Hand-over after the visit to a specialist maker of virtual-reality training gloves

They sell through dealers and want a fingertip haptic feedback actuator. It is worn on the finger pad and presses, drags and vibrates the skin in three directions. Trainees should feel contact, slip and texture. They expect 100 a year. It is a premium product: performance comes before cost, but not at any price.

**Performance**
- Along the finger: 0.105 N rated, 0.15 N peak, 150 mm/s.
- Across the finger: 0.075 N rated, 0.11 N peak, 150 mm/s.
- Into the skin: 0.10 N rated, 0.16 N peak, 90 mm/s. A press of 80 mN should reach 2 kPa.
- Travel: 1.2 mm each way along the skin, 0.6 mm into it. Vibration up to 200 Hz.
- Rated vibration on any one axis in short bursts, a fifth of the time, through effects of 20 seconds with a minute's rest between them.

**On the hand**
- Reference finger: 15 mm wide and 13 mm thick at the pad, which falls 3 mm toward the tip.
- Without the lead to the wrist, at most 25 mm along the finger, 12 mm above the pad and 18 mm across, finger included.
- Under 6 g with its lead.
- Dealers fit it without special tools, and take up 0.4 mm of pad height either way.
- It survives a 20 N press of the other hand.
- Skin stays below 43 °C (ISO 13732-1, long contact), even if the controller hangs.
- Indoor use on damp skin; wiped, never immersed.

**Wrist band (theirs, fixed)**
- It supplies 6 to 18 V at 1.6 A at most, and holds battery, radio and controller.
- Its 14-way flat socket has 0.5 mm pitch and takes a contact end 7.5 mm wide and 0.2 ± 0.03 mm thick.
- It sits 170 mm from the pad. Allow 30 mm more for a fist.

The maker has a small instrument workshop with machining, sheet cutting, printing, moulding, winding and electronics benches, and the usual subcontractors for castings, springs, plating, circuits and adhesives.

## Design

**Three directions under one fingertip**

The forces are small, but the room is smaller. I have 12 mm above the pad and 25 mm along the finger for three independent forces at up to 200 Hz. Guides or gears would bring friction that matters against 0.075 N, so I want direct drive.

A moving coil would put its heat and its flexing wires on the skin. I therefore stick a magnet to the skin and keep the coils still. The skin is both guide and return spring, and it gives in every direction.

The coils can sit in a row, in a stack or one inside another. At the sizes I need, a row takes 9.1 + 9.0 + 7.0 = 25.1 mm before there is any frame, and only one coil lies over the magnet. A stack takes 5.2 + 4.2 + 0.9 = 10.3 mm on top of the 3.3 mm from skin to coil, or 13.6 mm. Both miss the limits. Nested, all three fit in 9.1 × 11.1 × 5.2 mm.

The outer coil's axis runs along the finger and the middle coil's across it, and a flat round coil inside attracts or repels the magnet. They lie 0.2, 0.7 and 1.2 mm from it.

The magnet is a bought N55 block, 8 × 5 × 3 mm and 0.9 g. Its flat face is 4.4 × 7.4 mm inside the chamfers, so 80 mN gives 2.5 kPa.

I estimate 0.219, 0.175 and 0.67 N/A for the three coils. Peak currents follow:

- along: 0.15 / 0.219 = 0.68 A, in 22 ohm
- across: 0.11 / 0.175 = 0.63 A, in 18 ohm
- normal: 0.16 / 0.67 = 0.24 A, in 46 ohm

Together that is 1.55 A, inside the band's 1.6 A. The outer coil needs 15 V, and about 16.4 V with leads and bridge, so 18 V is enough while the coils are cold.

The shear coils use square self-bonding copper wire, 0.1 mm over its coats, because it packs solid. Our winder takes 6 m at a time, and the outer coil's 360 turns need more than 10 m. Each shear coil is therefore two windings of two layers, glued one inside the other and spliced in series.

Shear acts at the magnet's middle, 1.6 mm above the skin, and tries to tip it: 0.15 × 1.6 = 0.24 N·mm. A printed resin holder gives the magnet four arms, which slide on 0.05 mm PTFE film under the coils. The arms span 10.8 mm along the finger and 10.2 mm across, and meet the moment with about 0.05 N.

**Standing the pack on a finger**

The bridge is tough resin, printed with its legs already bent; 100 a year doesn't pay for a tool. Its feet stand 18 mm apart, with the tip foot 3.1 mm lower to follow the pad. No part of the bridge may lie under the coil's flat, where the gap is 0.2 mm. A 45° flank at each side therefore carries the coil's rounded corner, and the coil's underside is flush with the deck's.

The 20 N press decides how the pack is fixed. Loose in its seat, it would leave two rails of 1.35 × 1.5 mm to carry 67 N·mm. That is 67 / (2 × 1.35 × 1.5² / 6) = 66 MPa. With the flanks counted it is still over 50 MPa in tension, beyond the resin's 44 MPa. So I pot the pack against both rails and both end walls, and it becomes part of the beam. The next weak place is the deck beside the tip-side wall: 9.4 N × 4.15 mm / (14 × 1.5² / 6) = 7.4 MPa. The epoxy is structural and can't be skimped.

For the fit I considered screws under the legs, but they add height, and steel can't come near the magnet. The feet are moulded in a low-melting elastomer instead. The dealer dips them in 70 °C water, sets a 0.15 mm feeler between magnet and film, and lets them cool on the finger. They take up 0.5 mm either way. Dripping from the water they can scald, so the fitting instructions must tell the dealer to wipe them dry and try them on his or her own wrist first.

A clear PET strap, 10.2 × 0.1 mm, goes once round and peels open on the near side. The deck is 14 mm wide, so at full travel the arms stay 0.7 mm inside the strap.

**Heat against the skin**

At rated amplitude the outer coil takes 0.48² × 22 / 2 = 2.5 W, or 0.5 W at one fifth duty. I estimate that the pack sheds 0.26 W at 43 °C, with the skin near 40 °C. That allows 20% for about half a minute and 10% for good. A steady push is much weaker: 0.024, 0.021 and 0.048 N.

The round coil heats fastest. At peak it takes 0.24² × 46 = 2.6 W in 0.09 g of copper, some 75 K a second if no heat escapes. The thermistor's bead therefore lies on that coil's rim, with the middle coil's wall behind it, in heat-conducting epoxy. It trips an electronic fuse at 43 °C whatever the controller does. A second thermistor on the finger board trips the same fuse at 41.5 °C.

**From the nail to the wrist**

The three bridges, the fuse and an inertial sensor sit behind the nail. With the bridges in the wrist band, six tracks of the long lead would have to carry coil current; here only its supply and return do. A curled board would strain the solder joints, so the chip field lies flat on a 0.3 mm anodised aluminium plate, which also spreads the heat.

The coil lead lies between finger and strap, where eight loose wires, 0.1 mm or thinner, would tangle and chafe. It is a 0.05 mm PET film with eight etched tracks. Three wavy strands let the bridge sit higher or lower.

Board and wrist lead are one four-layer FR4 laminate, 0.22 mm thick. Three wavy strands run along the finger, and a flat tail 7.5 mm wide goes on to the socket. It ends about 206 mm from the magnet. A small plate stiffens the tail under its capacitor, where it is held to plug it in.

Over a 10 mm knuckle radius a plain strip sees 0.11 / 10 = 1.1% strain, and glass-epoxy breaks near 2%. One fist is safe; thousands are not proven. If the strands crack, polyimide to the same outline is the way out, but thinner, because copper at 1.1% tires too.

**Putting it together**

The round coil and thermistor go on a printed spacer, which slides into the middle coil, and that into the outer one. The pack drops into the bridge from above, with its wire ends in an open notch. Feet, film and strap pad follow. The stiffened board, the coil lead, the epoxy over its solder joints and the strap are fitted on the bench, away from the magnet. Magnet and holder are glued together on a flat plate, so that the arms lie level with the magnet's face.

Skin tape and feet can be renewed. The strap is stuck for good to its pad and to the epoxy over the joints, and a potted pack is replaced whole.

**Against the brief**

- Rated and peak forces: to be tested. The estimated force constants give them at mid-travel, with cold coils.
- 2 kPa at 80 mN: met, 2.5 kPa, but only in short presses; without a break the round coil holds 48 mN.
- Travel: there is room for 1.2 mm each way and 0.6 mm inward. The peaks fill the shear travel only if the skin gives at 0.15 / 1.2 = 0.125 N/mm along and 0.11 / 1.2 = 0.09 N/mm across. Fingertips are usually stiffer, so a miss is likely: the shear drives must grow, or the buyer has to say whether less travel will do. How far the skin lets the magnet go is to be tested, as are the speeds and 200 Hz.
- One fifth duty for 20 s: to be tested. I estimate about 30 s on the outer coil from cold. With a minute's rest after each effect it averages 0.5 × 20 / 80 = 0.125 W, under half of the 0.26 W that the pack sheds, so the rest should be long enough.
- Length: met, 20.6 mm of 25 without the wrist lead. Height: met, 10.2 mm of 12. Width: met, 15.7 mm of 18.
- Mass: met, under 6 g. I set 4.0 g as the nominal figure; the pieces with the whole lead add up to about 4.7 g, which leaves 1.3 g for chips and solder.
- Fit: 0.5 mm either way against 0.4 mm, with hot water and a feeler; to be tested on wearers.
- 20 N press: to be tested. The bridge holds by the sum above if the potting is sound; the windings, the soft feet and the chips behind the nail have to prove it.
- Skin below 43 °C: to be tested. The board also warms the skin, and a controller that stays at 18 V with all axes playing will trip the board's cut-out.
- Damp skin: to be tested. The coil lead's solder joints are sealed, but the bonded coils and the chips lie open under the strap. They need a protective varnish, which isn't in the model yet.
- Supply: to be tested. 1.55 A for the coils at all three peaks and up to 0.05 A for the logic make 1.6 A, with nothing to spare.
- Socket: width met, 7.5 mm. At 0.22 mm the thickness is only 0.01 mm inside the limit, and a laminate's usual 10% tolerance can exceed that. The contact end must come down to 0.20 mm.
- Fist: met for length, about 36 mm spare against 30; bending life to be tested.
- Cost: not costed.

design.py (build123d, millimetres) builds the pieces and their assembly, and ends with product, the parts list, where each made piece names the folder of its shop programs.

FILE: design.py
"""Fingertip haptic actuator: three nested air-core coils drive one magnet that is stuck to the finger pad.

x runs along the finger toward the wrist, y across it, z away from the pad. Heights count from the deck's underside.
"""
import math

from build123d import *


DECK_Z = 29.0
GLUE, PLAY = 0.02, 0.1  # bond line on a face that is pressed home; room a side in a seat, which the glue fills

# Coils: self-bonding enamelled wire, wound on mandrels and fused by heat. Copper, and the size over enamel and bond coat
WIRE_CORE, WIRE_OVER = 0.09, 0.1
FINE_D, FINE_OVER = 0.05, 0.068
SUPPLY_VOLTS = 18  # the coils' supply at its highest
COIL_BED = 0.05  # room a side between nested pieces, which the epoxy fills
# The winder takes 6 m of square wire at a time, so a shear coil is two windings in series, one inside the other
WINDING_LAYERS = 2
WINDING_T = WINDING_LAYERS * WIRE_OVER
UNDER = WINDING_T + COIL_BED  # the underwinding lies so deep in its coil
COIL_WALL, COIL_R = UNDER + WINDING_T, 1.05
COIL_BORE_R = COIL_R - COIL_WALL
OUTER_L, OUTER_W, OUTER_H = 9.1, 11.1, 5.2
MIDDLE_L, MIDDLE_W, MIDDLE_H = 9.0, 9.0, OUTER_H - 2 * (COIL_WALL + COIL_BED)  # it fills the outer coil's bore in height
ROUND_D, ROUND_BORE, ROUND_H, ROUND_LAYERS, ROUND_TURNS = 7.0, 3.0, 0.9, 28, 12
ROUND_Z = 2 * (COIL_WALL + COIL_BED)
# The spacer fills the middle coil's bore, and its flange and nose the outer coil's width
SPACER_W, SPACER_H = [size - 2 * (COIL_WALL + COIL_BED) for size in (MIDDLE_W, MIDDLE_H)]
SPACER_END = (OUTER_W - MIDDLE_L) / 2 - COIL_WALL - COIL_BED
FLANGE_W, NOSE_X, NOSE_W, GROOVE_W, GROOVE_H = 8.6, 2.0, 2.4, 0.6, 1.2
LIGHTENING_D, LIGHTENING_PITCH = 2.0, 4.6  # four holes through the spacer
# The thermistor's bead lies on the rim of the round coil, which heats fastest, with the middle coil's wall at its back
PROBE_D, PROBE_L, PROBE_BEAD = 0.46, 3.2, 0.5  # the bead is so far behind the tip
PROBE_AT = (-(ROUND_D + PROBE_D) / 2 - GLUE, PROBE_L / 2 - PROBE_BEAD, ROUND_Z + ROUND_H - PROBE_D / 2 - GLUE)

# Bridge
DECK_T, DECK_W, LEG_W = 1.5, 14.0, 11.7  # widest at the coil, where it holds the strap off the magnet's arms
WALL_T, WALL_W, WALL_H, WALL_R, LEAD_IN = 0.7, 11.7, 5.1, 0.8, 0.3
SEAT_L, SEAT_W = OUTER_L + 2 * PLAY, OUTER_W + 2 * PLAY
WINDOW_W = 10.1  # at each side of this window a 45 degree flank carries the coil's corner, flush with the deck's underside
FLANK_Y = OUTER_W / 2 - COIL_R * (2 - math.sqrt(2))  # where a flank's plane meets the deck's underside
LEG_T, LEG_EDGE = 2.6, 0.2
TIP_X, TIP_DROP, TIP_R_OUT, TIP_R_IN = -9.5, 4.6, 4.4, 1.6
JOINT_X, JOINT_DROP, JOINT_R_OUT, JOINT_R_IN = 8.5, 1.5, 1.8, 1.0
NOTCH_Y = 4.0  # the tip-side wall ends here, so that the wire ends drop in with the coil pack
TENON_T, TENON_W, TENON_H = 1.2, 8.5, 1.0
BARB, BARB_H, BARB_TAPER = 0.2, 0.6, 30  # a side, all round the tenon's end
FOOT_T, FOOT_W, FOOT_H, FOOT_R, FOOT_GRIP = 2.4, 12.0, 1.9, 0.6, 0.2

# Sliding film, magnet and holder
FILM_L, FILM_T, FILM_R = 12.2, 0.05, 0.5
GAP = 0.2  # outer coil to magnet
MAGNET_L, MAGNET_W, MAGNET_H, MAGNET_EDGE = 5.0, 8.0, 3.0, 0.3
HOLDER_WALL, HOLDER_H = 0.4, 2.3
HOLDER_FIT, HOLDER_MOUTH = 0.05, 0.25  # room a side round the magnet, and the lead-in
ARM_SPAN, ARM_W, ARM_TIP, ARM_KNEE, ARM_GUSSET, ARM_R = 10.8, 2.6, 0.7, 1.0, 0.9, 0.25
CROSS_SPAN = 10.2  # at full travel the arms across the finger stay 0.7 inside the deck's sides, over which strap and lead run
TAPE_T = 0.1
SKIN_Z = -GAP - MAGNET_H - TAPE_T
SHEAR, PRESS, LIFT = 1.2, 0.6, GAP - FILM_T  # the magnet's travel

# Strap, board and leads follow the back of the finger, which dips toward the wrist by SLOPE
SLOPE = 3
PAD_L, PAD_W, PAD_T = 9.0, 8.6, 1.2
STRAP_X, STRAP_W, STRAP_T, STRAP_Z, STRAP_R = -0.3, 10.2, 0.1, 6.45, 0.8
STRAP_SIDE = (-1.5, -9.3, 5.95)  # where it lies on the finger's near side (y, z, radius)
BOARD_L, BOARD_T = 11.7, 0.22
BOARD_NEAR, BOARD_FAR = 4.8, -6.0  # its edges, from the middle of the chips' field
BOARD_X, BOARD_EDGE, BOARD_ROLL = 0.5, (-6.9, -12.85), 23  # the near edge (y, z) and the roll; four layers with chips on them lie flat, with no curl round the finger
STIFFENER_T, STIFFENER_INSET = 0.3, 0.2  # a plate under each field of soldered parts, so far inside the film's edge
PARTS_Y, PARTS_H = (3.4, -3.9), 0.9  # the chips' field, over which the strap runs
WRIST_R, WRIST_SWEEP, WRIST_VEER = 0.78, 200, 18
WRIST_WAVES, FINGER_WAVES = 4, 24  # after the first waves the strands turn back and run on along the finger to its knuckle
WRIST_W = 0.8  # 0.65 wide strands leave no room for the supply's tracks inside the edge margins
WRIST_Y, WRIST_PITCH = -0.5, 2.9  # where the middle strand leaves the board, and from strand to strand
WRIST_STUB, WRIST_LAP, WRIST_ROOT_R = 0.2, 0.5, 0.15
# From there a flat tail bows over the hand to the wrist band, which is 170 from the magnet; a fist takes up the slack.
# Its end fits a 14-way connector for 0.2 flex (Hirose FH19C): 0.5 pitch, (ways + 1) x pitch wide
TAIL_WAYS, TAIL_PITCH, TAIL_L, TAIL_R = 14, 0.5, 115, 0.2
TAIL_W = (TAIL_WAYS + 1) * TAIL_PITCH
RESERVOIR_X, TAIL_STIFFENER_L = TAIL_L - 7.4, 6  # the inlet's capacitor stands here on the tail, over a stiffener that ends short of the socket

# Coil lead: one etched flexible circuit. A ribbon runs from the board round the finger, and three wavy strands go on to a head on the deck's far side
LEAD_T, LEAD_R, LEAD_SWEEP, LEAD_WAVES, LEAD_STUB = 0.05, 0.65, 245, 3, 1.0
LEAD_X, LEAD_PITCH = -2.6, 2.6  # the second and third strand lie behind the magnet
LEAD_LANES = ((-1, 0), (-1, 0, 1), (-1, 0, 1))  # each strand's tracks: round coil; middle coil and thermistor; thermistor and outer coil
TRACK_W, TRACK_T, TRACK_PITCH, TRACK_EDGE, TRACK_FLARE = 0.1, 0.035, 0.21, 0.05, 0.5
LAND_L, LAND_W, LAND_PITCH = 0.6, 0.55, LEAD_PITCH / 3  # a track's solder land at each end
LEAD_LAP, LEAD_FOOT, LEAD_TOP, LEAD_ROOT = 0.6, 0.7, 1.3, 0.6  # the strands' roots lie LEAD_ROOT clear of the bends
LEAD_HEEL_R, LEAD_SIDE, LEAD_NECK = 1.5, (1.05, -10.3, 6.95), (-0.1, 3.0)  # bends: off the board, round the finger (y, z, radius), up to the deck (z, radius)
SEAL_COVER, SEAL_R = 0.25, 0.25  # epoxy over the lands
COIL_SEAL_H, BOARD_SEAL_L, BOARD_SEAL_W, BOARD_SEAL_H = 2.2, 8.6, 1.5, 0.45
WIRE_STEP, WIRE_TURN = 0.15, 0.4  # the wire ends lie side by side on the deck's far rail

# The wearer's finger, a prop: rows of x, pad height, back height, half width
FINGER = [(-16.7, -12.2, -13.5, 1.2), (-16.4, -11.1, -13.9, 2.7), (-15.6, -9.5, -14.2, 4.3), (-14.2, -8.0, -14.7, 5.6), (-12.4, -7.2, -15.2, 6.5),
          (-10.3, -6.5, -15.5, 7.1), (-8, -5.4, -15.7, 7.4), (-5.5, -4.4, -15.8, 7.5), (-3, -3.7, -16.1, 7.6), (-0.5, -3.2, -16.4, 7.6),
          (2, -3.2, -16.5, 7.6), (4.5, -3.4, -16.5, 7.6), (7, -3.5, -16.4, 7.6), (9.5, -3.2, -16.3, 7.7), (12, -2.4, -16.4, 7.9),
          (14.5, -1.7, -16.4, 8.1), (17, -1.3, -16.5, 8.2), (19.5, -1.0, -16.5, 8.3), (22, -0.9, -16.5, 8.3)]
FINGER_Y, FINGER_FULL, FINGER_SKEW = 0.2, 2.5, 0.26
NAIL_AT, NAIL_ROLL, NAIL_L, NAIL_W, NAIL_R, NAIL_T = (-12.4, -0.2, -11.5), 24, 12.0, 9.6, 3.5, 0.2
PULP_L, PULP_W, PULP_T, PULP_LAYERS = 3.6, 6.4, 1.2, 3  # the tissue that gives under the magnet, one layer for each way that it gives

STRANDS = range(3)
ON_BASE = (Align.CENTER, Align.CENTER, Align.MIN)
HANGING = (Align.CENTER, Align.CENTER, Align.MAX)


def polar(radius, degrees):
    return Vector(radius * math.cos(math.radians(degrees)), radius * math.sin(math.radians(degrees)))


class Way:
    """A plane path of straights and tangent bends: runs of (length, radius), radius 0 for a straight and negative for a right turn."""

    def __init__(self, start, heading, runs):
        self.runs, self.marks = runs, [(0.0, Vector(start), heading)]
        for length, radius in runs:
            self.marks.append((self.marks[-1][0] + length, *self.step(*self.marks[-1][1:], length, radius)))
        self.length, self.end = self.marks[-1][:2]

    @staticmethod
    def step(point, heading, length, radius):
        if not radius:
            return point + polar(length, heading), heading
        turned = heading + math.degrees(length / radius)
        return point + polar(radius, heading + 90) - polar(radius, turned + 90), turned

    def at(self, s, left=0.0):
        """The point s along the way and so far to its left, and the heading there."""
        k = max([0] + [k for k in range(len(self.runs)) if self.marks[k][0] <= s])
        point, heading = self.step(*self.marks[k][1:], s - self.marks[k][0], self.runs[k][1])
        return point + polar(left, heading + 90), heading

    def edges(self, left=0.0):
        spans = [[self.at(s + length * f, left)[0] for f in (0, 0.5, 1)] for (s, *_), (length, _) in zip(self.marks, self.runs)]
        return [Edge.make_three_point_arc(*p) if radius else Edge.make_line(p[0], p[2]) for p, (_, radius) in zip(spans, self.runs)]

    def band(self, width, left=0.0):
        sides = (left + width / 2, left - width / 2)
        caps = [Edge.make_line(*[self.at(s, side)[0] for side in sides]) for s in (0, self.length)]
        return Face(Wire(self.edges(sides[0]) + self.edges(sides[1]) + caps))


def belt(pulleys):
    """The way from the first point round the circles (x, y, radius) to the last point."""
    runs, headings = [], []
    for (x0, y0, r0), (x1, y1, r1) in zip(pulleys, pulleys[1:]):
        straight = math.sqrt((x1 - x0) ** 2 + (y1 - y0) ** 2 - (r1 - r0) ** 2)
        headings.append(math.atan2(y1 - y0, x1 - x0) - math.atan2(r1 - r0, straight))
        if r0:
            runs.append((abs(r0) * (math.copysign(1, r0) * (headings[-1] - headings[-2]) % math.tau), r0))
        runs.append((straight, 0))
    return Way(pulleys[0][:2], math.degrees(headings[0]), runs)


def wave_pitch(radius, sweep):
    return 4 * radius * math.sin(math.radians(sweep / 2))


def waves(radius, sweep, count, first=0, last=0):
    """The runs of a stretchable strand's horseshoe waves, from crest to crest. The first crest and the last trough may sweep further, which turns the strand."""
    sweeps = [sweep / 2 + first, *[sweep] * (2 * count - 2), sweep + last, sweep / 2]
    return [(abs(radius) * math.radians(angle), radius if k % 2 else -radius) for k, angle in enumerate(sweeps)]


def off_board(y, height):
    """(y, z) across the finger of a point that stands so high over the board's underside, at the board's own y."""
    return tuple(Vector(BOARD_EDGE) + polar(BOARD_NEAR - y, -BOARD_ROLL) + polar(height, -90 - BOARD_ROLL))[:2]


LEAD_LIFT = BOARD_T + GLUE + LEAD_T / 2  # the coil lead's middle surface, over the board's underside
LEAD_HEEL = off_board(BOARD_FAR + LEAD_LAP - LEAD_FOOT, LEAD_LIFT - LEAD_HEEL_R)


class LeadLayer:
    """A layer of the coil lead. Its way runs from the board to the deck, out from the film's middle surface, and begins so far before the film's foot.

    In its flat, x is the distance along that way and y lies along the finger. The wavy strand runs from head to foot, on the free run beside the magnet.
    """

    def __init__(self, thickness, out, before):
        y = DECK_W / 2 + GLUE + LEAD_T / 2
        self.way = belt([(*off_board(BOARD_FAR + LEAD_LAP + before, LEAD_LIFT + out), 0), (*LEAD_HEEL, LEAD_HEEL_R + out), (*LEAD_SIDE[:2], LEAD_SIDE[2] + out),
                         (y + LEAD_NECK[1], LEAD_NECK[0], out - LEAD_NECK[1]), (y + out, LEAD_TOP, 0)])
        self.thickness, self.foot, self.head = thickness, self.way.marks[4][0] + LEAD_ROOT, self.way.marks[5][0] - LEAD_ROOT
        rest = self.head - LEAD_STUB - LEAD_WAVES * wave_pitch(LEAD_R, LEAD_SWEEP) - self.foot
        self.strand = Way((self.head, 0), 180, [(LEAD_STUB, 0), *waves(-LEAD_R, LEAD_SWEEP, LEAD_WAVES), (rest, 0)])

    def formed(self, flat):
        """The flat, folded round the finger run by run."""
        with BuildPart() as layer:
            for (s, point, heading), (length, radius) in zip(self.way.marks, self.way.runs):
                with BuildSketch(mode=Mode.PRIVATE) as run:
                    add(flat.moved(Location((-s, 0))))
                    Rectangle(length, 2 * DECK_W, align=(Align.MIN, Align.CENTER), mode=Mode.INTERSECT)
                box, along = run.sketch.bounding_box(), polar(1, heading)
                if radius:
                    with BuildSketch(Plane.YZ.offset(box.center().Y)):
                        add(Way(point, heading, [(length, radius)]).band(self.thickness))
                    extrude(amount=box.size.Y / 2, both=True)
                else:
                    with BuildSketch(Plane((0, point.X, point.Y), (0, along.X, along.Y), (0, along.Y, -along.X))):
                        add(run.sketch)
                    extrude(amount=self.thickness / 2, both=True)
        return layer.part


FILM_LAYER = LeadLayer(LEAD_T, 0, 0)
TRACK_LAYER = LeadLayer(TRACK_T, (LEAD_T + TRACK_T) / 2, LAND_L + PLAY)  # the tracks' lands reach past the film's foot, on to the board's pads
LEAD_XS = [LEAD_X + k * LEAD_PITCH for k in STRANDS]
LAND_XS = [x + lane * LAND_PITCH for x, lanes in zip(LEAD_XS, LEAD_LANES) for lane in lanes]
LAND_Y = BOARD_FAR + LEAD_LAP + PLAY + LAND_L / 2  # on the board
LEAD_W = LAND_XS[-1] - LAND_XS[0] + LAND_PITCH
LEAD_FACE = GLUE + LEAD_T + TRACK_T  # the tracks' outer face, over what the lead is glued to


def film_flat():
    """The coil lead's film: a wavy band under each strand's tracks, between the ribbon that lies round the finger and the head."""
    with BuildSketch() as flat:
        for x, lanes in zip(LEAD_XS, LEAD_LANES):
            with Locations((0, x)):
                add(FILM_LAYER.strand.band((len(lanes) - 1) * TRACK_PITCH + TRACK_W + 2 * TRACK_EDGE, -sum(lanes) / len(lanes) * TRACK_PITCH))
        for start, end in ((0, FILM_LAYER.foot), (FILM_LAYER.head, FILM_LAYER.way.length)):
            with Locations((start, LEAD_XS[1])):
                Rectangle(end - start, LEAD_W, align=(Align.MIN, Align.CENTER))
    return flat.face()


def taut(y, z, radius):
    """A round edge that the strap lies on, as a circle of its middle surface."""
    return y, z, radius + STRAP_T / 2


# The strap's middle surface, pulled taut: from its free end over the pad, down the near side, round board and coil lead, and up to its fixed end on the pad
STRAP_LAP_Z = STRAP_Z + STRAP_T + GLUE
STRAP_RISE = (STRAP_X + STRAP_W / 2) * math.sin(math.radians(SLOPE))  # the frame's wrist end stands so much higher under the sloping strap
STRAP_WAY = belt([
    (PAD_W / 2 - 0.5, STRAP_LAP_Z, 0), (STRAP_R / 2 - PAD_W / 2, STRAP_LAP_Z - STRAP_R, STRAP_R),
    taut(WALL_R - WALL_W / 2, WALL_H - WALL_R + STRAP_RISE, WALL_R), taut(LEG_EDGE - DECK_W / 2, DECK_T - LEG_EDGE + STRAP_RISE, LEG_EDGE),
    taut(*STRAP_SIDE), taut(*off_board(BOARD_NEAR - 0.1, BOARD_T / 2), 0.2),
    *[taut(*off_board(y, BOARD_T + PARTS_H - 0.5), 0.5) for y in PARTS_Y],
    taut(*off_board(BOARD_FAR + SEAL_R, BOARD_T + BOARD_SEAL_H - SEAL_R), SEAL_R),
    *[taut(y, z, radius + LEAD_FACE - LEAD_T / 2) for y, z, radius in ((*LEAD_HEEL, LEAD_HEEL_R), LEAD_SIDE)],
    taut(DECK_W / 2 + LEAD_FACE + SEAL_COVER - SEAL_R, DECK_T + STRAP_RISE, SEAL_R), taut(WALL_W / 2 - WALL_R, WALL_H - WALL_R + STRAP_RISE, WALL_R),
    (PAD_W / 2 - STRAP_R / 2, STRAP_Z - STRAP_R, STRAP_R), (0.5 - PAD_W / 2, STRAP_Z, 0)])

# The wrist lead in the flat: three like strands, from the far one to the near one. Each starts WRIST_LAP inside the board and ends as far inside the tail
WRIST_RUNS = [(WRIST_LAP + WRIST_STUB, 0), *waves(WRIST_R, WRIST_SWEEP, WRIST_WAVES, WRIST_VEER, WRIST_VEER), *waves(WRIST_R, WRIST_SWEEP, FINGER_WAVES), (WRIST_LAP + WRIST_STUB, 0)]
WRIST_STRANDS = [Way((BOARD_L / 2 - WRIST_LAP, WRIST_Y + (k - 1) * WRIST_PITCH), 0, WRIST_RUNS) for k in STRANDS]
TAIL_AT = WRIST_STRANDS[1].end - Vector(WRIST_LAP, 0)


def board_flat():
    """The outline that board, strands and tail are cut to."""
    with BuildSketch() as outline:
        with Locations((0, BOARD_FAR)):
            Rectangle(BOARD_L, BOARD_NEAR - BOARD_FAR, align=(Align.CENTER, Align.MIN))
        add([strand.band(WRIST_W) for strand in WRIST_STRANDS])
        with Locations(TAIL_AT):
            RectangleRounded(TAIL_L, TAIL_W, TAIL_R, align=(Align.MIN, Align.CENTER))
        for x in (BOARD_L / 2, TAIL_AT.X):
            fillet(outline.vertices().filter_by(lambda v: abs(v.X - x) < 0.001).sort_by(Axis.Y)[1:-1], WRIST_ROOT_R)
    return outline.face()


def make_bridge():
    """Black frame that carries the coils on two legs. It is printed with its legs bent, and its feet are formed to the wearer"""
    tip_out, tip_in, joint_in, joint_out = TIP_X - LEG_T / 2, TIP_X + LEG_T / 2, JOINT_X - LEG_T / 2, JOINT_X + LEG_T / 2
    frame_end = SEAT_L / 2 + WALL_T
    with BuildPart() as bridge:
        with BuildSketch(Plane.XZ) as side:
            Polygon((tip_out, -TIP_DROP), (tip_in, -TIP_DROP), (tip_in, 0), (joint_in, 0), (joint_in, -JOINT_DROP), (joint_out, -JOINT_DROP),
                    (joint_out, DECK_T), (tip_out, DECK_T), align=None)
            for corner, radius in (((tip_out, DECK_T), TIP_R_OUT), ((tip_in, 0), TIP_R_IN), ((joint_in, 0), JOINT_R_IN), ((joint_out, DECK_T), JOINT_R_OUT)):
                fillet(side.vertices().sort_by_distance(corner)[0], radius)
        extrude(amount=DECK_W, both=True)
        with BuildSketch():  # seen from above, the deck narrows from the walls to the feet
            with BuildLine():
                Line((-frame_end, DECK_W / 2), (frame_end, DECK_W / 2))
                for way, end in ((-1, tip_out - WALL_T), (1, joint_out + WALL_T)):
                    TangentArc((way * frame_end, DECK_W / 2), (end, LEG_W / 2), tangent=(way, 0))
                    Line((end, LEG_W / 2), (end, 0))
                mirror(about=Plane.XZ)
            make_face()
        extrude(amount=2 * TIP_DROP, both=True, mode=Mode.INTERSECT)
        sides = [e for e in bridge.edges() if abs((e @ 0.5).Y) > LEG_W / 2 and abs((e % 0.5).Y) < 0.9]
        soles = [e for e in sides if abs((e % 0.5).Z) < 0.01 and (e @ 0.5).Z < -1]
        fillet([e for e in sides if e not in soles and abs(abs((e @ 0.5).X) - frame_end) > 0.01], LEG_EDGE)
        with BuildSketch(Plane.YZ) as frame:
            Rectangle(WALL_W, WALL_H, align=(Align.CENTER, Align.MIN))
            fillet(frame.vertices().group_by(Axis.Y)[-1], WALL_R)
        extrude(amount=frame_end, both=True)
        with BuildSketch(Plane.YZ):  # the seat: a window, a flank at each side, and open sides above the deck
            half = [(WINDOW_W / 2, 0), (WINDOW_W / 2, WINDOW_W / 2 - FLANK_Y), (SEAT_W / 2, SEAT_W / 2 - FLANK_Y), (SEAT_W / 2, DECK_T - LEG_EDGE),
                    (SEAT_W / 2 + LEG_EDGE, DECK_T), (DECK_W, DECK_T), (DECK_W, WALL_H)]
            Polygon(*half, *[(-y, z) for y, z in half[::-1]], align=None)
        extrude(amount=SEAT_L / 2, both=True, mode=Mode.SUBTRACT)
        with BuildSketch(Plane.XZ):  # lead-in at the top of both walls
            Polygon((-SEAT_L / 2, WALL_H - LEAD_IN), (SEAT_L / 2, WALL_H - LEAD_IN), (SEAT_L / 2 + LEAD_IN, WALL_H), (-SEAT_L / 2 - LEAD_IN, WALL_H), align=None)
        extrude(amount=DECK_W, both=True, mode=Mode.SUBTRACT)
        with BuildSketch(Plane.YZ):  # the notch for the wire ends, open upward
            with Locations((NOTCH_Y, DECK_T)):
                RectangleRounded(DECK_W / 2, WALL_H, LEAD_IN, align=(Align.MIN, Align.MIN))
        extrude(amount=-frame_end, mode=Mode.SUBTRACT)
        for x, drop in ((TIP_X, TIP_DROP), (JOINT_X, JOINT_DROP)):
            with BuildSketch(Plane.XY.offset(-drop)):
                with Locations((x, 0)):
                    SlotOverall(TENON_W, TENON_T, rotation=90)
            extrude(amount=BARB_H - TENON_H)
            with BuildSketch(Plane((x, 0, BARB_H - TENON_H - drop), (1, 0, 0), (0, 0, -1))):
                SlotOverall(TENON_W + 2 * BARB, TENON_T + 2 * BARB, rotation=90)
            extrude(amount=BARB_H, taper=BARB_TAPER)
    return bridge.part


def make_foot():
    """Soft, low-melting pad, stretched over a leg's barbed tenon.

    It sets the magnet's gap for each wearer: dipped in water at 70 C, it is pressed lower or pinched higher, by up to 0.5, and cools on the finger
    with a 0.15 feeler between magnet and film.
    """
    with BuildPart() as foot:
        Box(FOOT_T, FOOT_W, FOOT_H, align=HANGING)
        fillet(foot.edges().filter_by(Axis.Z) + foot.edges().group_by(Axis.Z)[0], FOOT_R)
        with BuildSketch():
            SlotOverall(TENON_W - FOOT_GRIP, TENON_T - FOOT_GRIP, rotation=90)
        extrude(amount=-TENON_H - 0.1, mode=Mode.SUBTRACT)
    return foot.part


def flat_winding(length, width, height, depth):
    """A bonded winding about z, so far under the outside of its shear coil."""
    with BuildPart() as winding:
        with BuildSketch():
            for inset, mode in ((depth, Mode.ADD), (depth + WINDING_T, Mode.SUBTRACT)):
                RectangleRounded(width - 2 * inset, height - 2 * inset, COIL_R - inset, mode=mode)
        extrude(amount=length / 2, both=True)
    return winding.part


def make_outer_coil():
    return flat_winding(OUTER_L, OUTER_W, OUTER_H, 0)


def make_outer_underwinding():
    return flat_winding(OUTER_L, OUTER_W, OUTER_H, UNDER)


def make_middle_coil():
    return flat_winding(MIDDLE_L, MIDDLE_W, MIDDLE_H, 0)


def make_middle_underwinding():
    return flat_winding(MIDDLE_L, MIDDLE_W, MIDDLE_H, UNDER)


def make_round_coil():
    with BuildPart() as coil:
        with BuildSketch():
            Circle(ROUND_D / 2)
            Circle(ROUND_BORE / 2, mode=Mode.SUBTRACT)
        extrude(amount=ROUND_H)
    return coil.part


def make_coil_spacer():
    """Slide that carries the round coil on a boss, stops on the middle coil's end face, and centres both in the outer coil"""
    with BuildPart() as spacer:
        Box(SPACER_W, MIDDLE_L, SPACER_H, align=ON_BASE)
        fillet(spacer.edges().filter_by(Axis.Y), COIL_BORE_R)
        chamfer(spacer.faces().sort_by(Axis.Y)[-1].edges(), LEAD_IN)
        with Locations((0, -MIDDLE_L / 2)):
            Box(FLANGE_W, SPACER_END, SPACER_H, align=(Align.CENTER, Align.MAX, Align.MIN))
        with Locations((NOSE_X, MIDDLE_L / 2, SPACER_H / 2)):
            Box(NOSE_W, SPACER_END, SPACER_H / 2, align=(Align.CENTER, Align.MIN, Align.CENTER))
        Box(FLANGE_W, ROUND_D + 2 * PLAY, ROUND_H, align=ON_BASE, mode=Mode.SUBTRACT)
        Box(GROOVE_W, MIDDLE_L / 2, GROOVE_H, align=(Align.CENTER, Align.MIN, Align.MIN), mode=Mode.SUBTRACT)  # way for the round coil's ends
        with Locations((PROBE_AT[0], 0)):  # way for the thermistor's leads
            Box(GROOVE_W, MIDDLE_L / 2, ROUND_H, align=(Align.CENTER, Align.MIN, Align.MIN), mode=Mode.SUBTRACT)
        boss = Cylinder(ROUND_BORE / 2 - COIL_BED, GROOVE_H, align=ON_BASE)
        chamfer(spacer.edges().filter_by(GeomType.CIRCLE).sort_by_distance(boss.edges().sort_by(Axis.Z)[0] @ 0)[0], LEAD_IN)
        with GridLocations(LIGHTENING_PITCH, LIGHTENING_PITCH, 2, 2):
            Hole(LIGHTENING_D / 2)
    return spacer.part


def make_thermistor():
    with BuildPart() as probe:
        Cylinder(PROBE_D / 2, PROBE_L)
    return probe.part


def cut_pad(length, width, thickness):
    with BuildPart() as pad:
        with BuildSketch():
            RectangleRounded(length, width, FILM_R)
        extrude(amount=thickness)
    return pad.part


def make_sliding_film():
    """Self-adhesive PTFE under deck and coil: the magnet and its arms slide on it."""
    return cut_pad(FILM_L, DECK_W - 2 * (LEG_EDGE + COIL_BED), FILM_T)


def make_skin_tape():
    """Double-sided medical tape, on the magnet's flat."""
    return cut_pad(MAGNET_L - 2 * MAGNET_EDGE, MAGNET_W - 2 * MAGNET_EDGE, TAPE_T)


def make_strap_pad():
    """Clear adhesive gel that spreads the strap's pull over the winding; the strap squeezes its wrist end."""
    return cut_pad(PAD_L, PAD_W, PAD_T)


def make_magnet():
    """Magnetised through its thickness."""
    with BuildPart() as magnet:
        Box(MAGNET_L, MAGNET_W, MAGNET_H, align=HANGING)
        chamfer(magnet.edges().filter_by(Axis.Z, reverse=True), MAGNET_EDGE)
    return magnet.part


def make_holder():
    """Frame round the magnet, with four arms level with its coil-side face that keep it from tipping.

    The window goes straight through: arms and magnet lie on one flat plate while the glue cures, whatever the magnet's height and edges.
    """
    inner = [size + 2 * HOLDER_FIT for size in (MAGNET_L, MAGNET_W)]
    outer = [size + 2 * HOLDER_WALL for size in inner]
    with BuildPart() as holder:
        with BuildSketch():
            RectangleRounded(*outer, ARM_R)
        extrude(amount=-HOLDER_H)
        for plane, size, span in zip((Plane.XZ, Plane.YZ), outer, (ARM_SPAN, CROSS_SPAN)):
            root, tip = size / 2, span / 2
            knee = root + min(ARM_GUSSET, (tip - root) / 2)
            with BuildSketch(plane) as arms:
                half = [(tip, 0), (tip, -ARM_TIP), (knee, -ARM_KNEE), (root, -HOLDER_H + HOLDER_WALL / 2)]
                Polygon(*half[::-1], *[(-x, z) for x, z in half], align=None)
                fillet([v for v in arms.vertices() if abs(v.X) > root + 0.1], ARM_R)
            extrude(amount=ARM_W / 2, both=True)
        for depth, grow in ((0, 0), (HOLDER_H - 2 * HOLDER_MOUTH, 0), (HOLDER_H, HOLDER_MOUTH)):
            with BuildSketch(Plane.XY.offset(-depth)):
                Rectangle(*[size + 2 * grow for size in inner])
        loft(ruled=True, mode=Mode.SUBTRACT)
    return holder.part


def make_strap():
    """Clear film, wrapped once round. It is stuck for good to the pad and both seals, and so holds the board and takes any pull off the coil lead.

    It opens on the near side: its free end has a peelable adhesive, and where that is laid on the fixed end sets the pull.
    """
    with BuildPart() as strap:
        with BuildSketch(Plane.YZ):
            add(STRAP_WAY.band(STRAP_T))
        extrude(amount=STRAP_W / 2, both=True)
    return strap.part


def make_finger_board():
    """Its soldered parts stand over stiffeners. Only the strands and the tail bend, and they carry nothing but rolled, annealed copper under cover film."""
    with BuildPart() as board:
        with BuildSketch():
            add(board_flat())
        extrude(amount=BOARD_T)
    return board.part


def make_board_stiffener():
    """Anodised plate, bonded with epoxy under the chips and the coil pads. It keeps them flat under the strap, and spreads the bridges' heat over the skin"""
    return cut_pad(BOARD_L - 2 * STIFFENER_INSET, BOARD_NEAR - BOARD_FAR - 2 * STIFFENER_INSET, STIFFENER_T)


def make_tail_stiffener():
    """Anodised plate, bonded with epoxy under the inlet's capacitor, where the tail is held to plug it in"""
    return cut_pad(TAIL_STIFFENER_L, TAIL_W - 2 * STIFFENER_INSET, STIFFENER_T)


def make_coil_lead():
    """The wavy, stretchable circuit that runs round the far side of the finger: one film, with eight tracks etched on its outer face and covered but for their lands."""
    return FILM_LAYER.formed(film_flat())


def make_coil_seal():
    """Epoxy that is run over the wire ends and the lead's head once they are soldered"""
    inside, outside = OUTER_W / 2, DECK_W / 2 + LEAD_FACE
    with BuildPart() as seal:
        with BuildSketch(Plane.YZ) as section:
            Polygon((inside, DECK_T), (outside, DECK_T), (outside, 0), (outside + SEAL_COVER, 0), (outside + SEAL_COVER, DECK_T + SEAL_R), (inside, COIL_SEAL_H), align=None)
            fillet(section.vertices().sort_by_distance((DECK_W, DECK_T))[0], SEAL_R)
        extrude(amount=SEAT_L / 2, both=True)
    return seal.part


def make_board_seal():
    """Epoxy that is run over the lead's foot and the board's coil pads once they are soldered"""
    with BuildPart() as seal:
        Box(BOARD_SEAL_L, BOARD_SEAL_W, BOARD_SEAL_H, align=(Align.CENTER, Align.MIN, Align.MIN))
        fillet(seal.edges().filter_by(Axis.Z) + seal.edges().group_by(Axis.Z)[-1], SEAL_R)
        Box(LEAD_W, LAND_Y + LAND_L / 2 - BOARD_FAR, LEAD_FACE, align=(Align.CENTER, Align.MIN, Align.MIN), mode=Mode.SUBTRACT)
    return seal.part


def finger_body(rows, grow=0.0):
    """A loft through the rows: full on the pad's side, and turned a little with the nail toward the near side."""
    sections = []
    for x, top, bottom, half in rows:
        points = []
        for k in range(16):
            c, s = math.cos(k * math.tau / 16), math.sin(k * math.tau / 16)
            full = (abs(c) ** FINGER_FULL + s ** FINGER_FULL) ** (-1 / FINGER_FULL) if s > 0 else 1
            y = FINGER_Y + (half + grow) * c * full + FINGER_SKEW * half * min(s, 0) ** 2
            points.append(Vector(x, y, (top + bottom) / 2 + ((top - bottom) / 2 + grow) * s * full))
        sections.append(Wire([Edge.make_spline(points, periodic=True, parameters=list(range(17)))]))
    return Solid.make_loft(sections)


def make_finger():
    """The wearer's finger, dented by the feet and flattened by the magnet and the board."""
    with BuildPart() as nail:
        with BuildSketch(Plane(Location(NAIL_AT, (180 - NAIL_ROLL, 0, 0)))):
            RectangleRounded(NAIL_L, NAIL_W, NAIL_R)
        extrude(amount=NAIL_W)
        add(finger_body(FINGER[1:9], NAIL_T), mode=Mode.INTERSECT)
    with BuildPart() as finger:
        add(finger_body(FINGER))
        add(nail.part)
        with Locations((TIP_X, 0, -TIP_DROP - FOOT_H), (JOINT_X, 0, -JOINT_DROP - FOOT_H)):
            Box(FOOT_T, 2 * DECK_W, 2 * FOOT_H, align=ON_BASE, mode=Mode.SUBTRACT)
        with Locations((0, 0, SKIN_Z)):
            Box(MAGNET_L, MAGNET_W, MAGNET_H, align=ON_BASE, mode=Mode.SUBTRACT)
        with BuildSketch(Plane(ON_BACK * Plane.YZ.offset(-BOARD_L / 2).location)):
            Rectangle(2 * DECK_W, 2 * PARTS_H, align=(Align.CENTER, Align.MIN))
        extrude(amount=3 * BOARD_L, mode=Mode.SUBTRACT)
        with Locations(UNDER_BOARD):
            Box(BOARD_L - 2 * STIFFENER_INSET, 2 * DECK_W, PARTS_H, align=ON_BASE, mode=Mode.SUBTRACT)
        with BuildSketch(Plane.XY.offset(SKIN_Z - PULP_LAYERS * PULP_T)):
            SlotOverall(PULP_W, PULP_L, rotation=90)
        extrude(amount=2 * PULP_LAYERS * PULP_T, mode=Mode.SUBTRACT)
    return finger.part


def make_pulp():
    with BuildPart() as pulp:
        with BuildSketch():
            SlotOverall(PULP_W, PULP_L, rotation=90)
        extrude(amount=-PULP_T)
    return pulp.part


DECK = Location((0, 0, DECK_Z))
WRAP = Rot(0, SLOPE, 0)
ON_BACK = WRAP * Location((BOARD_X, *off_board(0, 0)), (180 - BOARD_ROLL, 0, 0))
UNDER_BOARD, UNDER_TAIL = [ON_BACK * Location((x, y, -GLUE - STIFFENER_T)) for x, y in ((0, (BOARD_NEAR + BOARD_FAR) / 2), (TAIL_AT.X + RESERVOIR_X, TAIL_AT.Y))]
IN_OUTER = Plane.YZ.shift_origin((0, 0, OUTER_H / 2)).location
IN_MIDDLE = Location((0, 0, OUTER_H / 2), (90, 0, 0))
SLIT_Y = (MIDDLE_L / 2 + OUTER_W / 2 - COIL_WALL) / 2  # the room beside the middle coil, in which the wire ends lie


def on_frame(marks):
    return [["frame", [round(v, 3) for v in Vector(point) + DECK.position], [round(v, 3) for v in Vector(way).normalized()]] for point, way in marks]


def wire_end(k):
    """The way of the wire that ends on land k: out of the nest, through the wall's notch, along the far rail, and down to the lead's head.

    In the order of the lands, the pairs are those of the round coil, the middle coil, the thermistor and the outer coil.
    """
    end, slit, second = -OUTER_L / 2, SLIT_Y, k % 2
    z = DECK_T + 3 * WIRE_STEP + (5, 6, 7, 8, 3, 4, 1, 0)[k] * WIRE_STEP
    probe = Vector(PROBE_AT) + Vector((second - 0.5) * WIRE_STEP, PROBE_L / 2)
    nest = [
        [((0.1 - 0.2 * second, (ROUND_BORE, ROUND_D)[second] / 2, ROUND_Z + ROUND_H + PLAY), (0, 1, 0)),
         ((0.1 - 0.2 * second, slit - WIRE_TURN, ROUND_Z + ROUND_H + PLAY), (0, 1, 0)), ((-1, slit, z), (-1, 0, 0)), ((end, slit, z), (-1, 0, 0))],
        [((end / 2, MIDDLE_L / 2, (OUTER_H + MIDDLE_H) / 2 - (COIL_WALL - WIRE_OVER / 2, WIRE_OVER / 2)[second]), (-1, 0.4, -0.3)), ((end, slit, z), (-1, 0, 0))],
        [(probe, (0, 1, 0)), ((probe.X, slit - WIRE_TURN, probe.Z), (0, 1, 0)), ((probe.X, slit, probe.Z + WIRE_TURN), (-0.3, 0, 1)), ((end, slit, z), (-1, 0, 0))],
        [((end, (OUTER_W / 2 - COIL_WALL + WIRE_OVER / 2, OUTER_W / 2 - WIRE_OVER / 2)[second], z), (-1, 0, 0))],
    ][k // 2]
    lane, rail = DECK_W / 2 - (k + 1) * WIRE_STEP, DECK_T + WIRE_OVER / 2
    land = (WRAP * Location((LAND_XS[k], DECK_W / 2 + LEAD_FACE + WIRE_OVER / 2, LEAD_TOP - LAND_L / 2))).position
    notch = [((end - WIRE_TURN, max(nest[-1][0][1], slit) + WIRE_TURN / 2, z), (0, 1, -0.5)), ((end + WIRE_TURN, lane, rail + WIRE_STEP), (1, 0, 0))]
    along = [((land.X - WIRE_TURN, lane, rail), (1, 0, 0))] * (k > 0) + [((land.X, DECK_W / 2, rail), (0, 1, -0.5)), (land, (0, 0, -1))]
    return on_frame([*nest, *notch, *along])


def splice(start, out, across):
    """The soldered and varnished bight at a coil's end face, from the underwinding's last turn to the top winding's first."""
    start, out, step = Vector(start), Vector(out), Vector(across) * (WIRE_OVER + COIL_BED)
    return on_frame([(start, out), (start + out * WIRE_TURN + step / 2, across), (start + step, -out)])


def track(k):
    """The way of the coil lead's track k: from its land on the head, down its wavy strand and the ribbon, to the board's pad."""
    x, lane = [(x, lane) for x, lanes in zip(LEAD_XS, LEAD_LANES) for lane in lanes][k]
    way, strand, land = TRACK_LAYER.way, TRACK_LAYER.strand, lane * LAND_PITCH
    spots = [s + length * f for (s, *_), (length, _) in zip(strand.marks, strand.runs) for f in (0, 0.5)] + [strand.length]
    ribbon = [TRACK_LAYER.foot - TRACK_FLARE, way.marks[3][0], way.marks[1][0], LAND_L / 2]
    flat = [(Vector(way.length - LAND_L / 2, land), 180), *[strand.at(s, -lane * TRACK_PITCH) for s in spots], *[(Vector(s, land), 180) for s in ribbon]]
    marks = []
    for point, heading in flat:
        (place, slope), run = way.at(point.X), polar(1, heading)
        along = polar(run.X, slope)
        marks.append([(WRAP * Location(v)).position for v in ((x + point.Y, place.X, place.Y), (run.Y, along.X, along.Y))])
    return on_frame(marks)

if __name__ == "__main__":
    foot, pulp = make_foot(), make_pulp()
    assembly = Compound(children=[
        DECK * make_bridge(),  # Bridge-1
        DECK * Location((TIP_X, 0, -TIP_DROP)) * foot,  # Foot-1
        DECK * Location((JOINT_X, 0, -JOINT_DROP)) * foot,  # Foot-2
        DECK * IN_OUTER * make_outer_coil(),  # Outer coil-1
        DECK * IN_OUTER * make_outer_underwinding(),  # Outer underwinding-1
        DECK * IN_MIDDLE * make_middle_coil(),  # Middle coil-1
        DECK * IN_MIDDLE * make_middle_underwinding(),  # Middle underwinding-1
        DECK * Location((0, 0, ROUND_Z)) * make_round_coil(),  # Round coil-1
        DECK * Location((0, 0, ROUND_Z)) * make_coil_spacer(),  # Coil spacer-1
        DECK * Location(PROBE_AT, (90, 0, 0)) * make_thermistor(),  # Thermistor-1
        DECK * Location((0, 0, -FILM_T)) * make_sliding_film(),  # Sliding film-1
        DECK * Location((0, 0, -GAP)) * make_magnet(),  # Magnet-1
        DECK * Location((0, 0, -GAP)) * make_holder(),  # Holder-1
        DECK * Location((0, 0, SKIN_Z)) * make_skin_tape(),  # Skin tape-1
        DECK * Location((0, 0, OUTER_H)) * make_strap_pad(),  # Strap pad-1
        DECK * WRAP * Location((STRAP_X, 0, 0)) * make_strap(),  # Strap-1
        DECK * ON_BACK * make_finger_board(),  # Finger board-1
        DECK * UNDER_BOARD * make_board_stiffener(),  # Board stiffener-1
        DECK * UNDER_TAIL * make_tail_stiffener(),  # Tail stiffener-1
        DECK * WRAP * make_coil_lead(),  # Coil lead-1
        DECK * make_coil_seal(),  # Coil seal-1
        DECK * ON_BACK * Location((LEAD_XS[1] - BOARD_X, BOARD_FAR, BOARD_T)) * make_board_seal(),  # Board seal-1
        DECK * make_finger(),  # Finger-1
        DECK * Location((0, 0, SKIN_Z)) * pulp,  # Finger skin-1
        DECK * Location((0, 0, SKIN_Z - PULP_T)) * pulp,  # Finger dermis-1
        DECK * Location((0, 0, SKIN_Z - 2 * PULP_T)) * pulp,  # Finger pulp-1
    ])

    FINGER_PROP = {"bought": "fingertip phantom, standing in for the wearer", "prop": True, "material": "silicone", "finish": "#cf9484 rubber"}
    SEAL = {"bought": "potting resin, medical epoxy, light-curing", "material": "resin", "finish": "clear"}
    MAGNET_AT = [0, 0, DECK_Z - GAP - MAGNET_H / 2]
    product = {
        "name": "Fingertip haptic actuator, three axes",
        "yearly": 100,
        "pieces": {
            "Bridge": {"folder": "bridge", "material": "resin", "finish": "#17171b plastic"},
            "Foot": {"folder": "foot", "material": "TPE", "finish": "#ddd5c4 rubber"},  # EVA, as for mouth guards
            "Outer coil": {"folder": "outer_coil", "material": "copper", "finish": "copper"},
            "Outer underwinding": {"folder": "outer_underwinding", "material": "copper", "finish": "copper"},
            "Middle coil": {"folder": "middle_coil", "material": "copper", "finish": "copper"},
            "Middle underwinding": {"folder": "middle_underwinding", "material": "copper", "finish": "copper"},
            "Round coil": {"folder": "round_coil", "material": "copper", "finish": "copper"},
            "Coil spacer": {"folder": "coil_spacer", "material": "resin", "finish": "white plastic"},
            "Thermistor": {"bought": "NTC thermistor probe 10 k, B 3976, 0.46 x 3.2, with two leads", "material": "PET", "finish": "#9a6636 plastic", "grams": 0.002},
            "Sliding film": {"folder": "sliding_film", "material": "PTFE", "finish": "white plastic", "flexible": True},
            "Magnet": {"bought": "NdFeB N55 block magnet 8 x 5 x 3, nickel-plated", "material": "neodymium", "finish": "nickel", "grams": 0.9},
            "Holder": {"folder": "holder", "material": "resin", "finish": "white plastic"},
            "Skin tape": {"folder": "skin_tape", "material": "PET", "finish": "clear", "flexible": True},
            "Strap pad": {"folder": "strap_pad", "material": "rubber", "finish": "clear"},
            "Strap": {"folder": "strap", "material": "PET", "finish": "clear", "flexible": True},
            "Finger board": {"folder": "finger_board", "material": "FR4", "finish": "#c98d42 plastic", "flexible": True},
            "Board stiffener": {"folder": "board_stiffener", "material": "aluminium 5052-H32", "finish": "#9a6636 anodised aluminium"},
            "Tail stiffener": {"folder": "tail_stiffener", "material": "aluminium 5052-H32", "finish": "#9a6636 anodised aluminium"},
            "Coil lead": {"folder": "coil_lead", "material": "PET", "finish": "#9a6636 plastic", "flexible": True},
            "Coil seal": SEAL,
            "Board seal": SEAL,
            "Finger": FINGER_PROP,
            "Finger skin": FINGER_PROP,
            "Finger dermis": FINGER_PROP,
            "Finger pulp": FINGER_PROP,
        },
        "bodies": {"frame": ["Bridge-1"], "pulp": ["Finger pulp-1"], "dermis": ["Finger dermis-1"], "magnet": ["Magnet-1", "Holder-1", "Skin tape-1", "Finger skin-1"]},
        "joints": [
            {"name": "shear along", "type": "slide", "on": "frame", "moves": "pulp", "at": MAGNET_AT, "axis": [1, 0, 0], "range": [-SHEAR, SHEAR]},
            {"name": "shear across", "type": "slide", "on": "pulp", "moves": "dermis", "at": MAGNET_AT, "axis": [0, 1, 0], "range": [-SHEAR, SHEAR]},
            {"name": "normal", "type": "slide", "on": "dermis", "moves": "magnet", "at": MAGNET_AT, "axis": [0, 0, 1], "range": [-PRESS, LIFT]},
        ],
        # Direct drives of 0.219, 0.175 and 0.67 N/A; "peak" holds for cold coils. "rated" is a vibration's amplitude, played in bursts: at 20% duty the outer coil
        # makes 0.5 W, the middle coil 0.3 W and the round coil 0.1 W. The pack sheds 0.26 W at the cut-out's 43 C, so the outer coil keeps 20% for half a minute
        # and 10% for good. Without a break the shear coils hold 0.024 and 0.021 N, and the round coil 0.048 N
        "drives": [
            {"joint": "shear along", "by": ["Outer coil-1", "Magnet-1"], "rated": 0.105, "peak": 0.15, "speed": 150},
            {"joint": "shear across", "by": ["Middle coil-1", "Magnet-1"], "rated": 0.075, "peak": 0.11, "speed": 150},
            {"joint": "normal", "by": ["Round coil-1", "Magnet-1"], "rated": 0.1, "peak": 0.16, "speed": 90},
        ],
        "tools": [{"on": "Magnet-1", "at": [0, 0, DECK_Z + SKIN_Z], "payload_kg": 0.008}],
        "joins": [
            # The coils' beds and the room round the thermistor are filled with heat-conducting epoxy (1 W/m K, good for 120 C), so that it feels all three coils
            ["Outer coil-1", "Outer underwinding-1", "glue"], ["Middle coil-1", "Middle underwinding-1", "glue"],
            ["Round coil-1", "Coil spacer-1", "glue"], ["Coil spacer-1", "Middle underwinding-1", "glue"], ["Round coil-1", "Middle underwinding-1", "glue"],
            ["Middle coil-1", "Outer underwinding-1", "glue"], ["Thermistor-1", "Coil spacer-1", "glue"], ["Thermistor-1", "Middle underwinding-1", "glue"],
            ["Outer coil-1", "Bridge-1", "glue"], ["Middle coil-1", "Bridge-1", "glue"],  # the pack is potted in epoxy against both rails and both end walls
            ["Foot-1", "Bridge-1", "press"], ["Foot-2", "Bridge-1", "press"], ["Sliding film-1", "Bridge-1", "glue"],
            ["Board stiffener-1", "Finger board-1", "glue"], ["Tail stiffener-1", "Finger board-1", "glue"],
            ["Coil lead-1", "Bridge-1", "glue"], ["Coil lead-1", "Finger board-1", "glue"],
            ["Coil seal-1", "Bridge-1", "glue"], ["Board seal-1", "Finger board-1", "glue"],
            ["Strap pad-1", "Outer coil-1", "glue"], *[["Strap-1", name, "glue"] for name in ("Strap pad-1", "Coil seal-1", "Board seal-1")],
            ["Holder-1", "Magnet-1", "glue"], ["Skin tape-1", "Magnet-1", "glue"],
        ],
        # Rails: VM, 6 to 18 V and 1.6 A at most, from the controller in the wrist band (a unit of its own, left out), whose 14-way socket takes the tail J1.
        #   VM follows the effect: 6 V in steady play, which keeps the bridges cool on the skin, and more only for as long as a burst needs it.
        #   The lead's loop is 0.9 ohm, 0.4 of it in the return. VC, the same voltage behind the electronic fuse U6 (2 A), for the three bridges.
        #   3.3 V, 50 mA, from VM by the regulator U5, for the sensor, both thermistors and the bridges' reference.
        # Outer coil, 360 turns, 22 ohm, 0.68 A at peak, 16.4 V with leads and bridge: bridge U3, pads J2.7 and J2.8, the coil lead's tracks 7 and 8.
        # Middle coil, 356 turns, 18 ohm, 0.63 A, 12.1 V: bridge U1, J2.3 and J2.4, tracks 3 and 4.
        # Round coil, 336 turns, 46 ohm, 0.24 A, 11.5 V: bridge U2, J2.1 and J2.2, tracks 1 and 2.
        # Thermistor: J2.5 and J2.6, tracks 5 and 6, to U6's two thresholds. Whatever the inputs do, U6 cuts VC when the thermistor reaches 43 C
        #   (skin 40 C) or the thermistor's loop opens or shorts, and lets it on again at 39 C.
        # Board thermistor R6, beside the bridge U1: through D1 to U6's upper threshold. U6 also cuts VC when the board reaches 41.5 C, and lets it on at 37.5 C.
        # Inertial sensor U4: I2C over the near wrist strand to J1.12 and J1.13.
        # There is no brake, encoder or stop button: the bridges' inputs fall low, and the coils are off, when the controller lets go.
        # The controller brings the cell's protection and a watchdog, drives the bus through 330 ohm against its 2.2 k pull-ups, pulses at 100 kHz through 1 k,
        #   and plays 0.25 W on average at most
        "cables": [
            *[{"d": FINE_OVER if k < 2 else WIRE_OVER, "finish": "copper", "through": wire_end(k)} for k in range(len(LAND_XS))],
            {"d": WIRE_OVER, "finish": "copper", "through": splice((-OUTER_L / 2, OUTER_W / 2 - UNDER - WIRE_OVER / 2, OUTER_H / 2 + 1), (-1, 0, 0), (0, 1, 0))},
            {"d": WIRE_OVER, "finish": "copper", "through": splice((-MIDDLE_W / 2 + UNDER + WIRE_OVER / 2, MIDDLE_L / 2, OUTER_H / 2 - 1), (0, 1, 0), (-1, 0, 0))},
            *[{"d": TRACK_T, "finish": "#9a6636 paint", "through": track(k)} for k in range(len(LAND_XS))],
        ],
        "order": [
            {"group": "slide", "steps": [
                {"put": ["Coil spacer-1"]},
                {"put": ["Round coil-1"], "from": [0, 0, -1], "travel": 3},
                {"put": ["Thermistor-1"], "from": [0, 0, -1], "travel": 2}]},
            {"group": "inner coils", "steps": [
                {"put": ["Middle coil-1"]},
                {"put": ["Middle underwinding-1"], "from": [0, -1, 0], "travel": 10},
                {"put": ["@slide"], "from": [0, -1, 0], "travel": 11}]},
            {"group": "coil pack", "steps": [
                {"put": ["Outer coil-1"]},
                {"put": ["Outer underwinding-1"], "from": [1, 0, 0], "travel": 10},
                {"put": ["@inner coils"], "from": [1, 0, 0], "travel": 11}]},
            {"group": "actuator", "steps": [
                {"put": ["Bridge-1"]},
                {"put": ["@coil pack"], "from": [0, 0, 1], "travel": 7},
                {"put": ["Foot-1", "Foot-2"], "from": [0, 0, -1], "travel": 4},
                {"put": ["Sliding film-1"], "from": [0, 0, -1], "travel": 8},
                {"put": ["Strap pad-1"], "from": [0, 0, 1], "travel": 4}]},
            {"group": "end effector", "steps": [
                {"put": ["Holder-1"]},
                {"put": ["Magnet-1"], "from": [0, 0, -1], "travel": 5},
                {"put": ["Skin tape-1"], "from": [0, 0, -1], "travel": 3}]},
            {"group": "stiffened board", "steps": [
                {"put": ["Finger board-1"]},
                {"put": ["Board stiffener-1", "Tail stiffener-1"], "from": [0, 0.4, 0.9], "travel": 3}]},
            # Lead, board, seals and strap are fitted to the actuator flat on the bench, and fold round the finger when it is put on; here they follow it
            {"put": ["Finger-1", "Finger skin-1", "Finger dermis-1", "Finger pulp-1"]},
            {"put": ["@end effector"], "from": [0, 0, 1], "travel": 8},
            {"put": ["@actuator"], "from": [0, 0, 1], "travel": 12},
            {"put": ["@stiffened board"], "from": [0, -0.4, -0.9], "travel": 6},
            {"put": ["Coil lead-1"], "from": [0, 0.6, -0.8], "travel": 20},
            {"put": ["Coil seal-1"], "in_place": "poured"},
            {"put": ["Board seal-1"], "in_place": "poured"},
            {"put": ["Strap-1"], "in_place": "wound"},
        ],
        "show": [
            {"move": {"normal": -PRESS}, "seconds": 0.5}, {"move": {"normal": 0}, "seconds": 0.4},
            {"move": {"shear along": SHEAR}, "seconds": 0.5}, {"move": {"shear along": -SHEAR}, "seconds": 0.8},
            {"move": {"shear along": 0, "shear across": -SHEAR}, "seconds": 0.5}, {"move": {"shear across": SHEAR}, "seconds": 0.8},
            {"move": {"shear along": SHEAR, "shear across": 0, "normal": -PRESS}, "seconds": 0.5},
            {"move": {"shear along": 0, "normal": LIFT}, "seconds": 0.5},
            *[{"move": {"shear along": 0.35 * way, "normal": 0.1 * way - 0.1}, "seconds": 0.15} for way in (1, -1) * 4],
            {"move": {"shear along": 0, "normal": 0}, "seconds": 0.3},
        ],
        "stands": False,
        "mounted": ["Finger-1"],  # it is worn, and goes where the hand goes
        "spec": {"grams": 4.0, "volts": SUPPLY_VOLTS, "loads": [{"on": "Outer coil-1", "newtons": 20, "way": [0, 0, -1]}]},  # a hand's press on the coil
    }
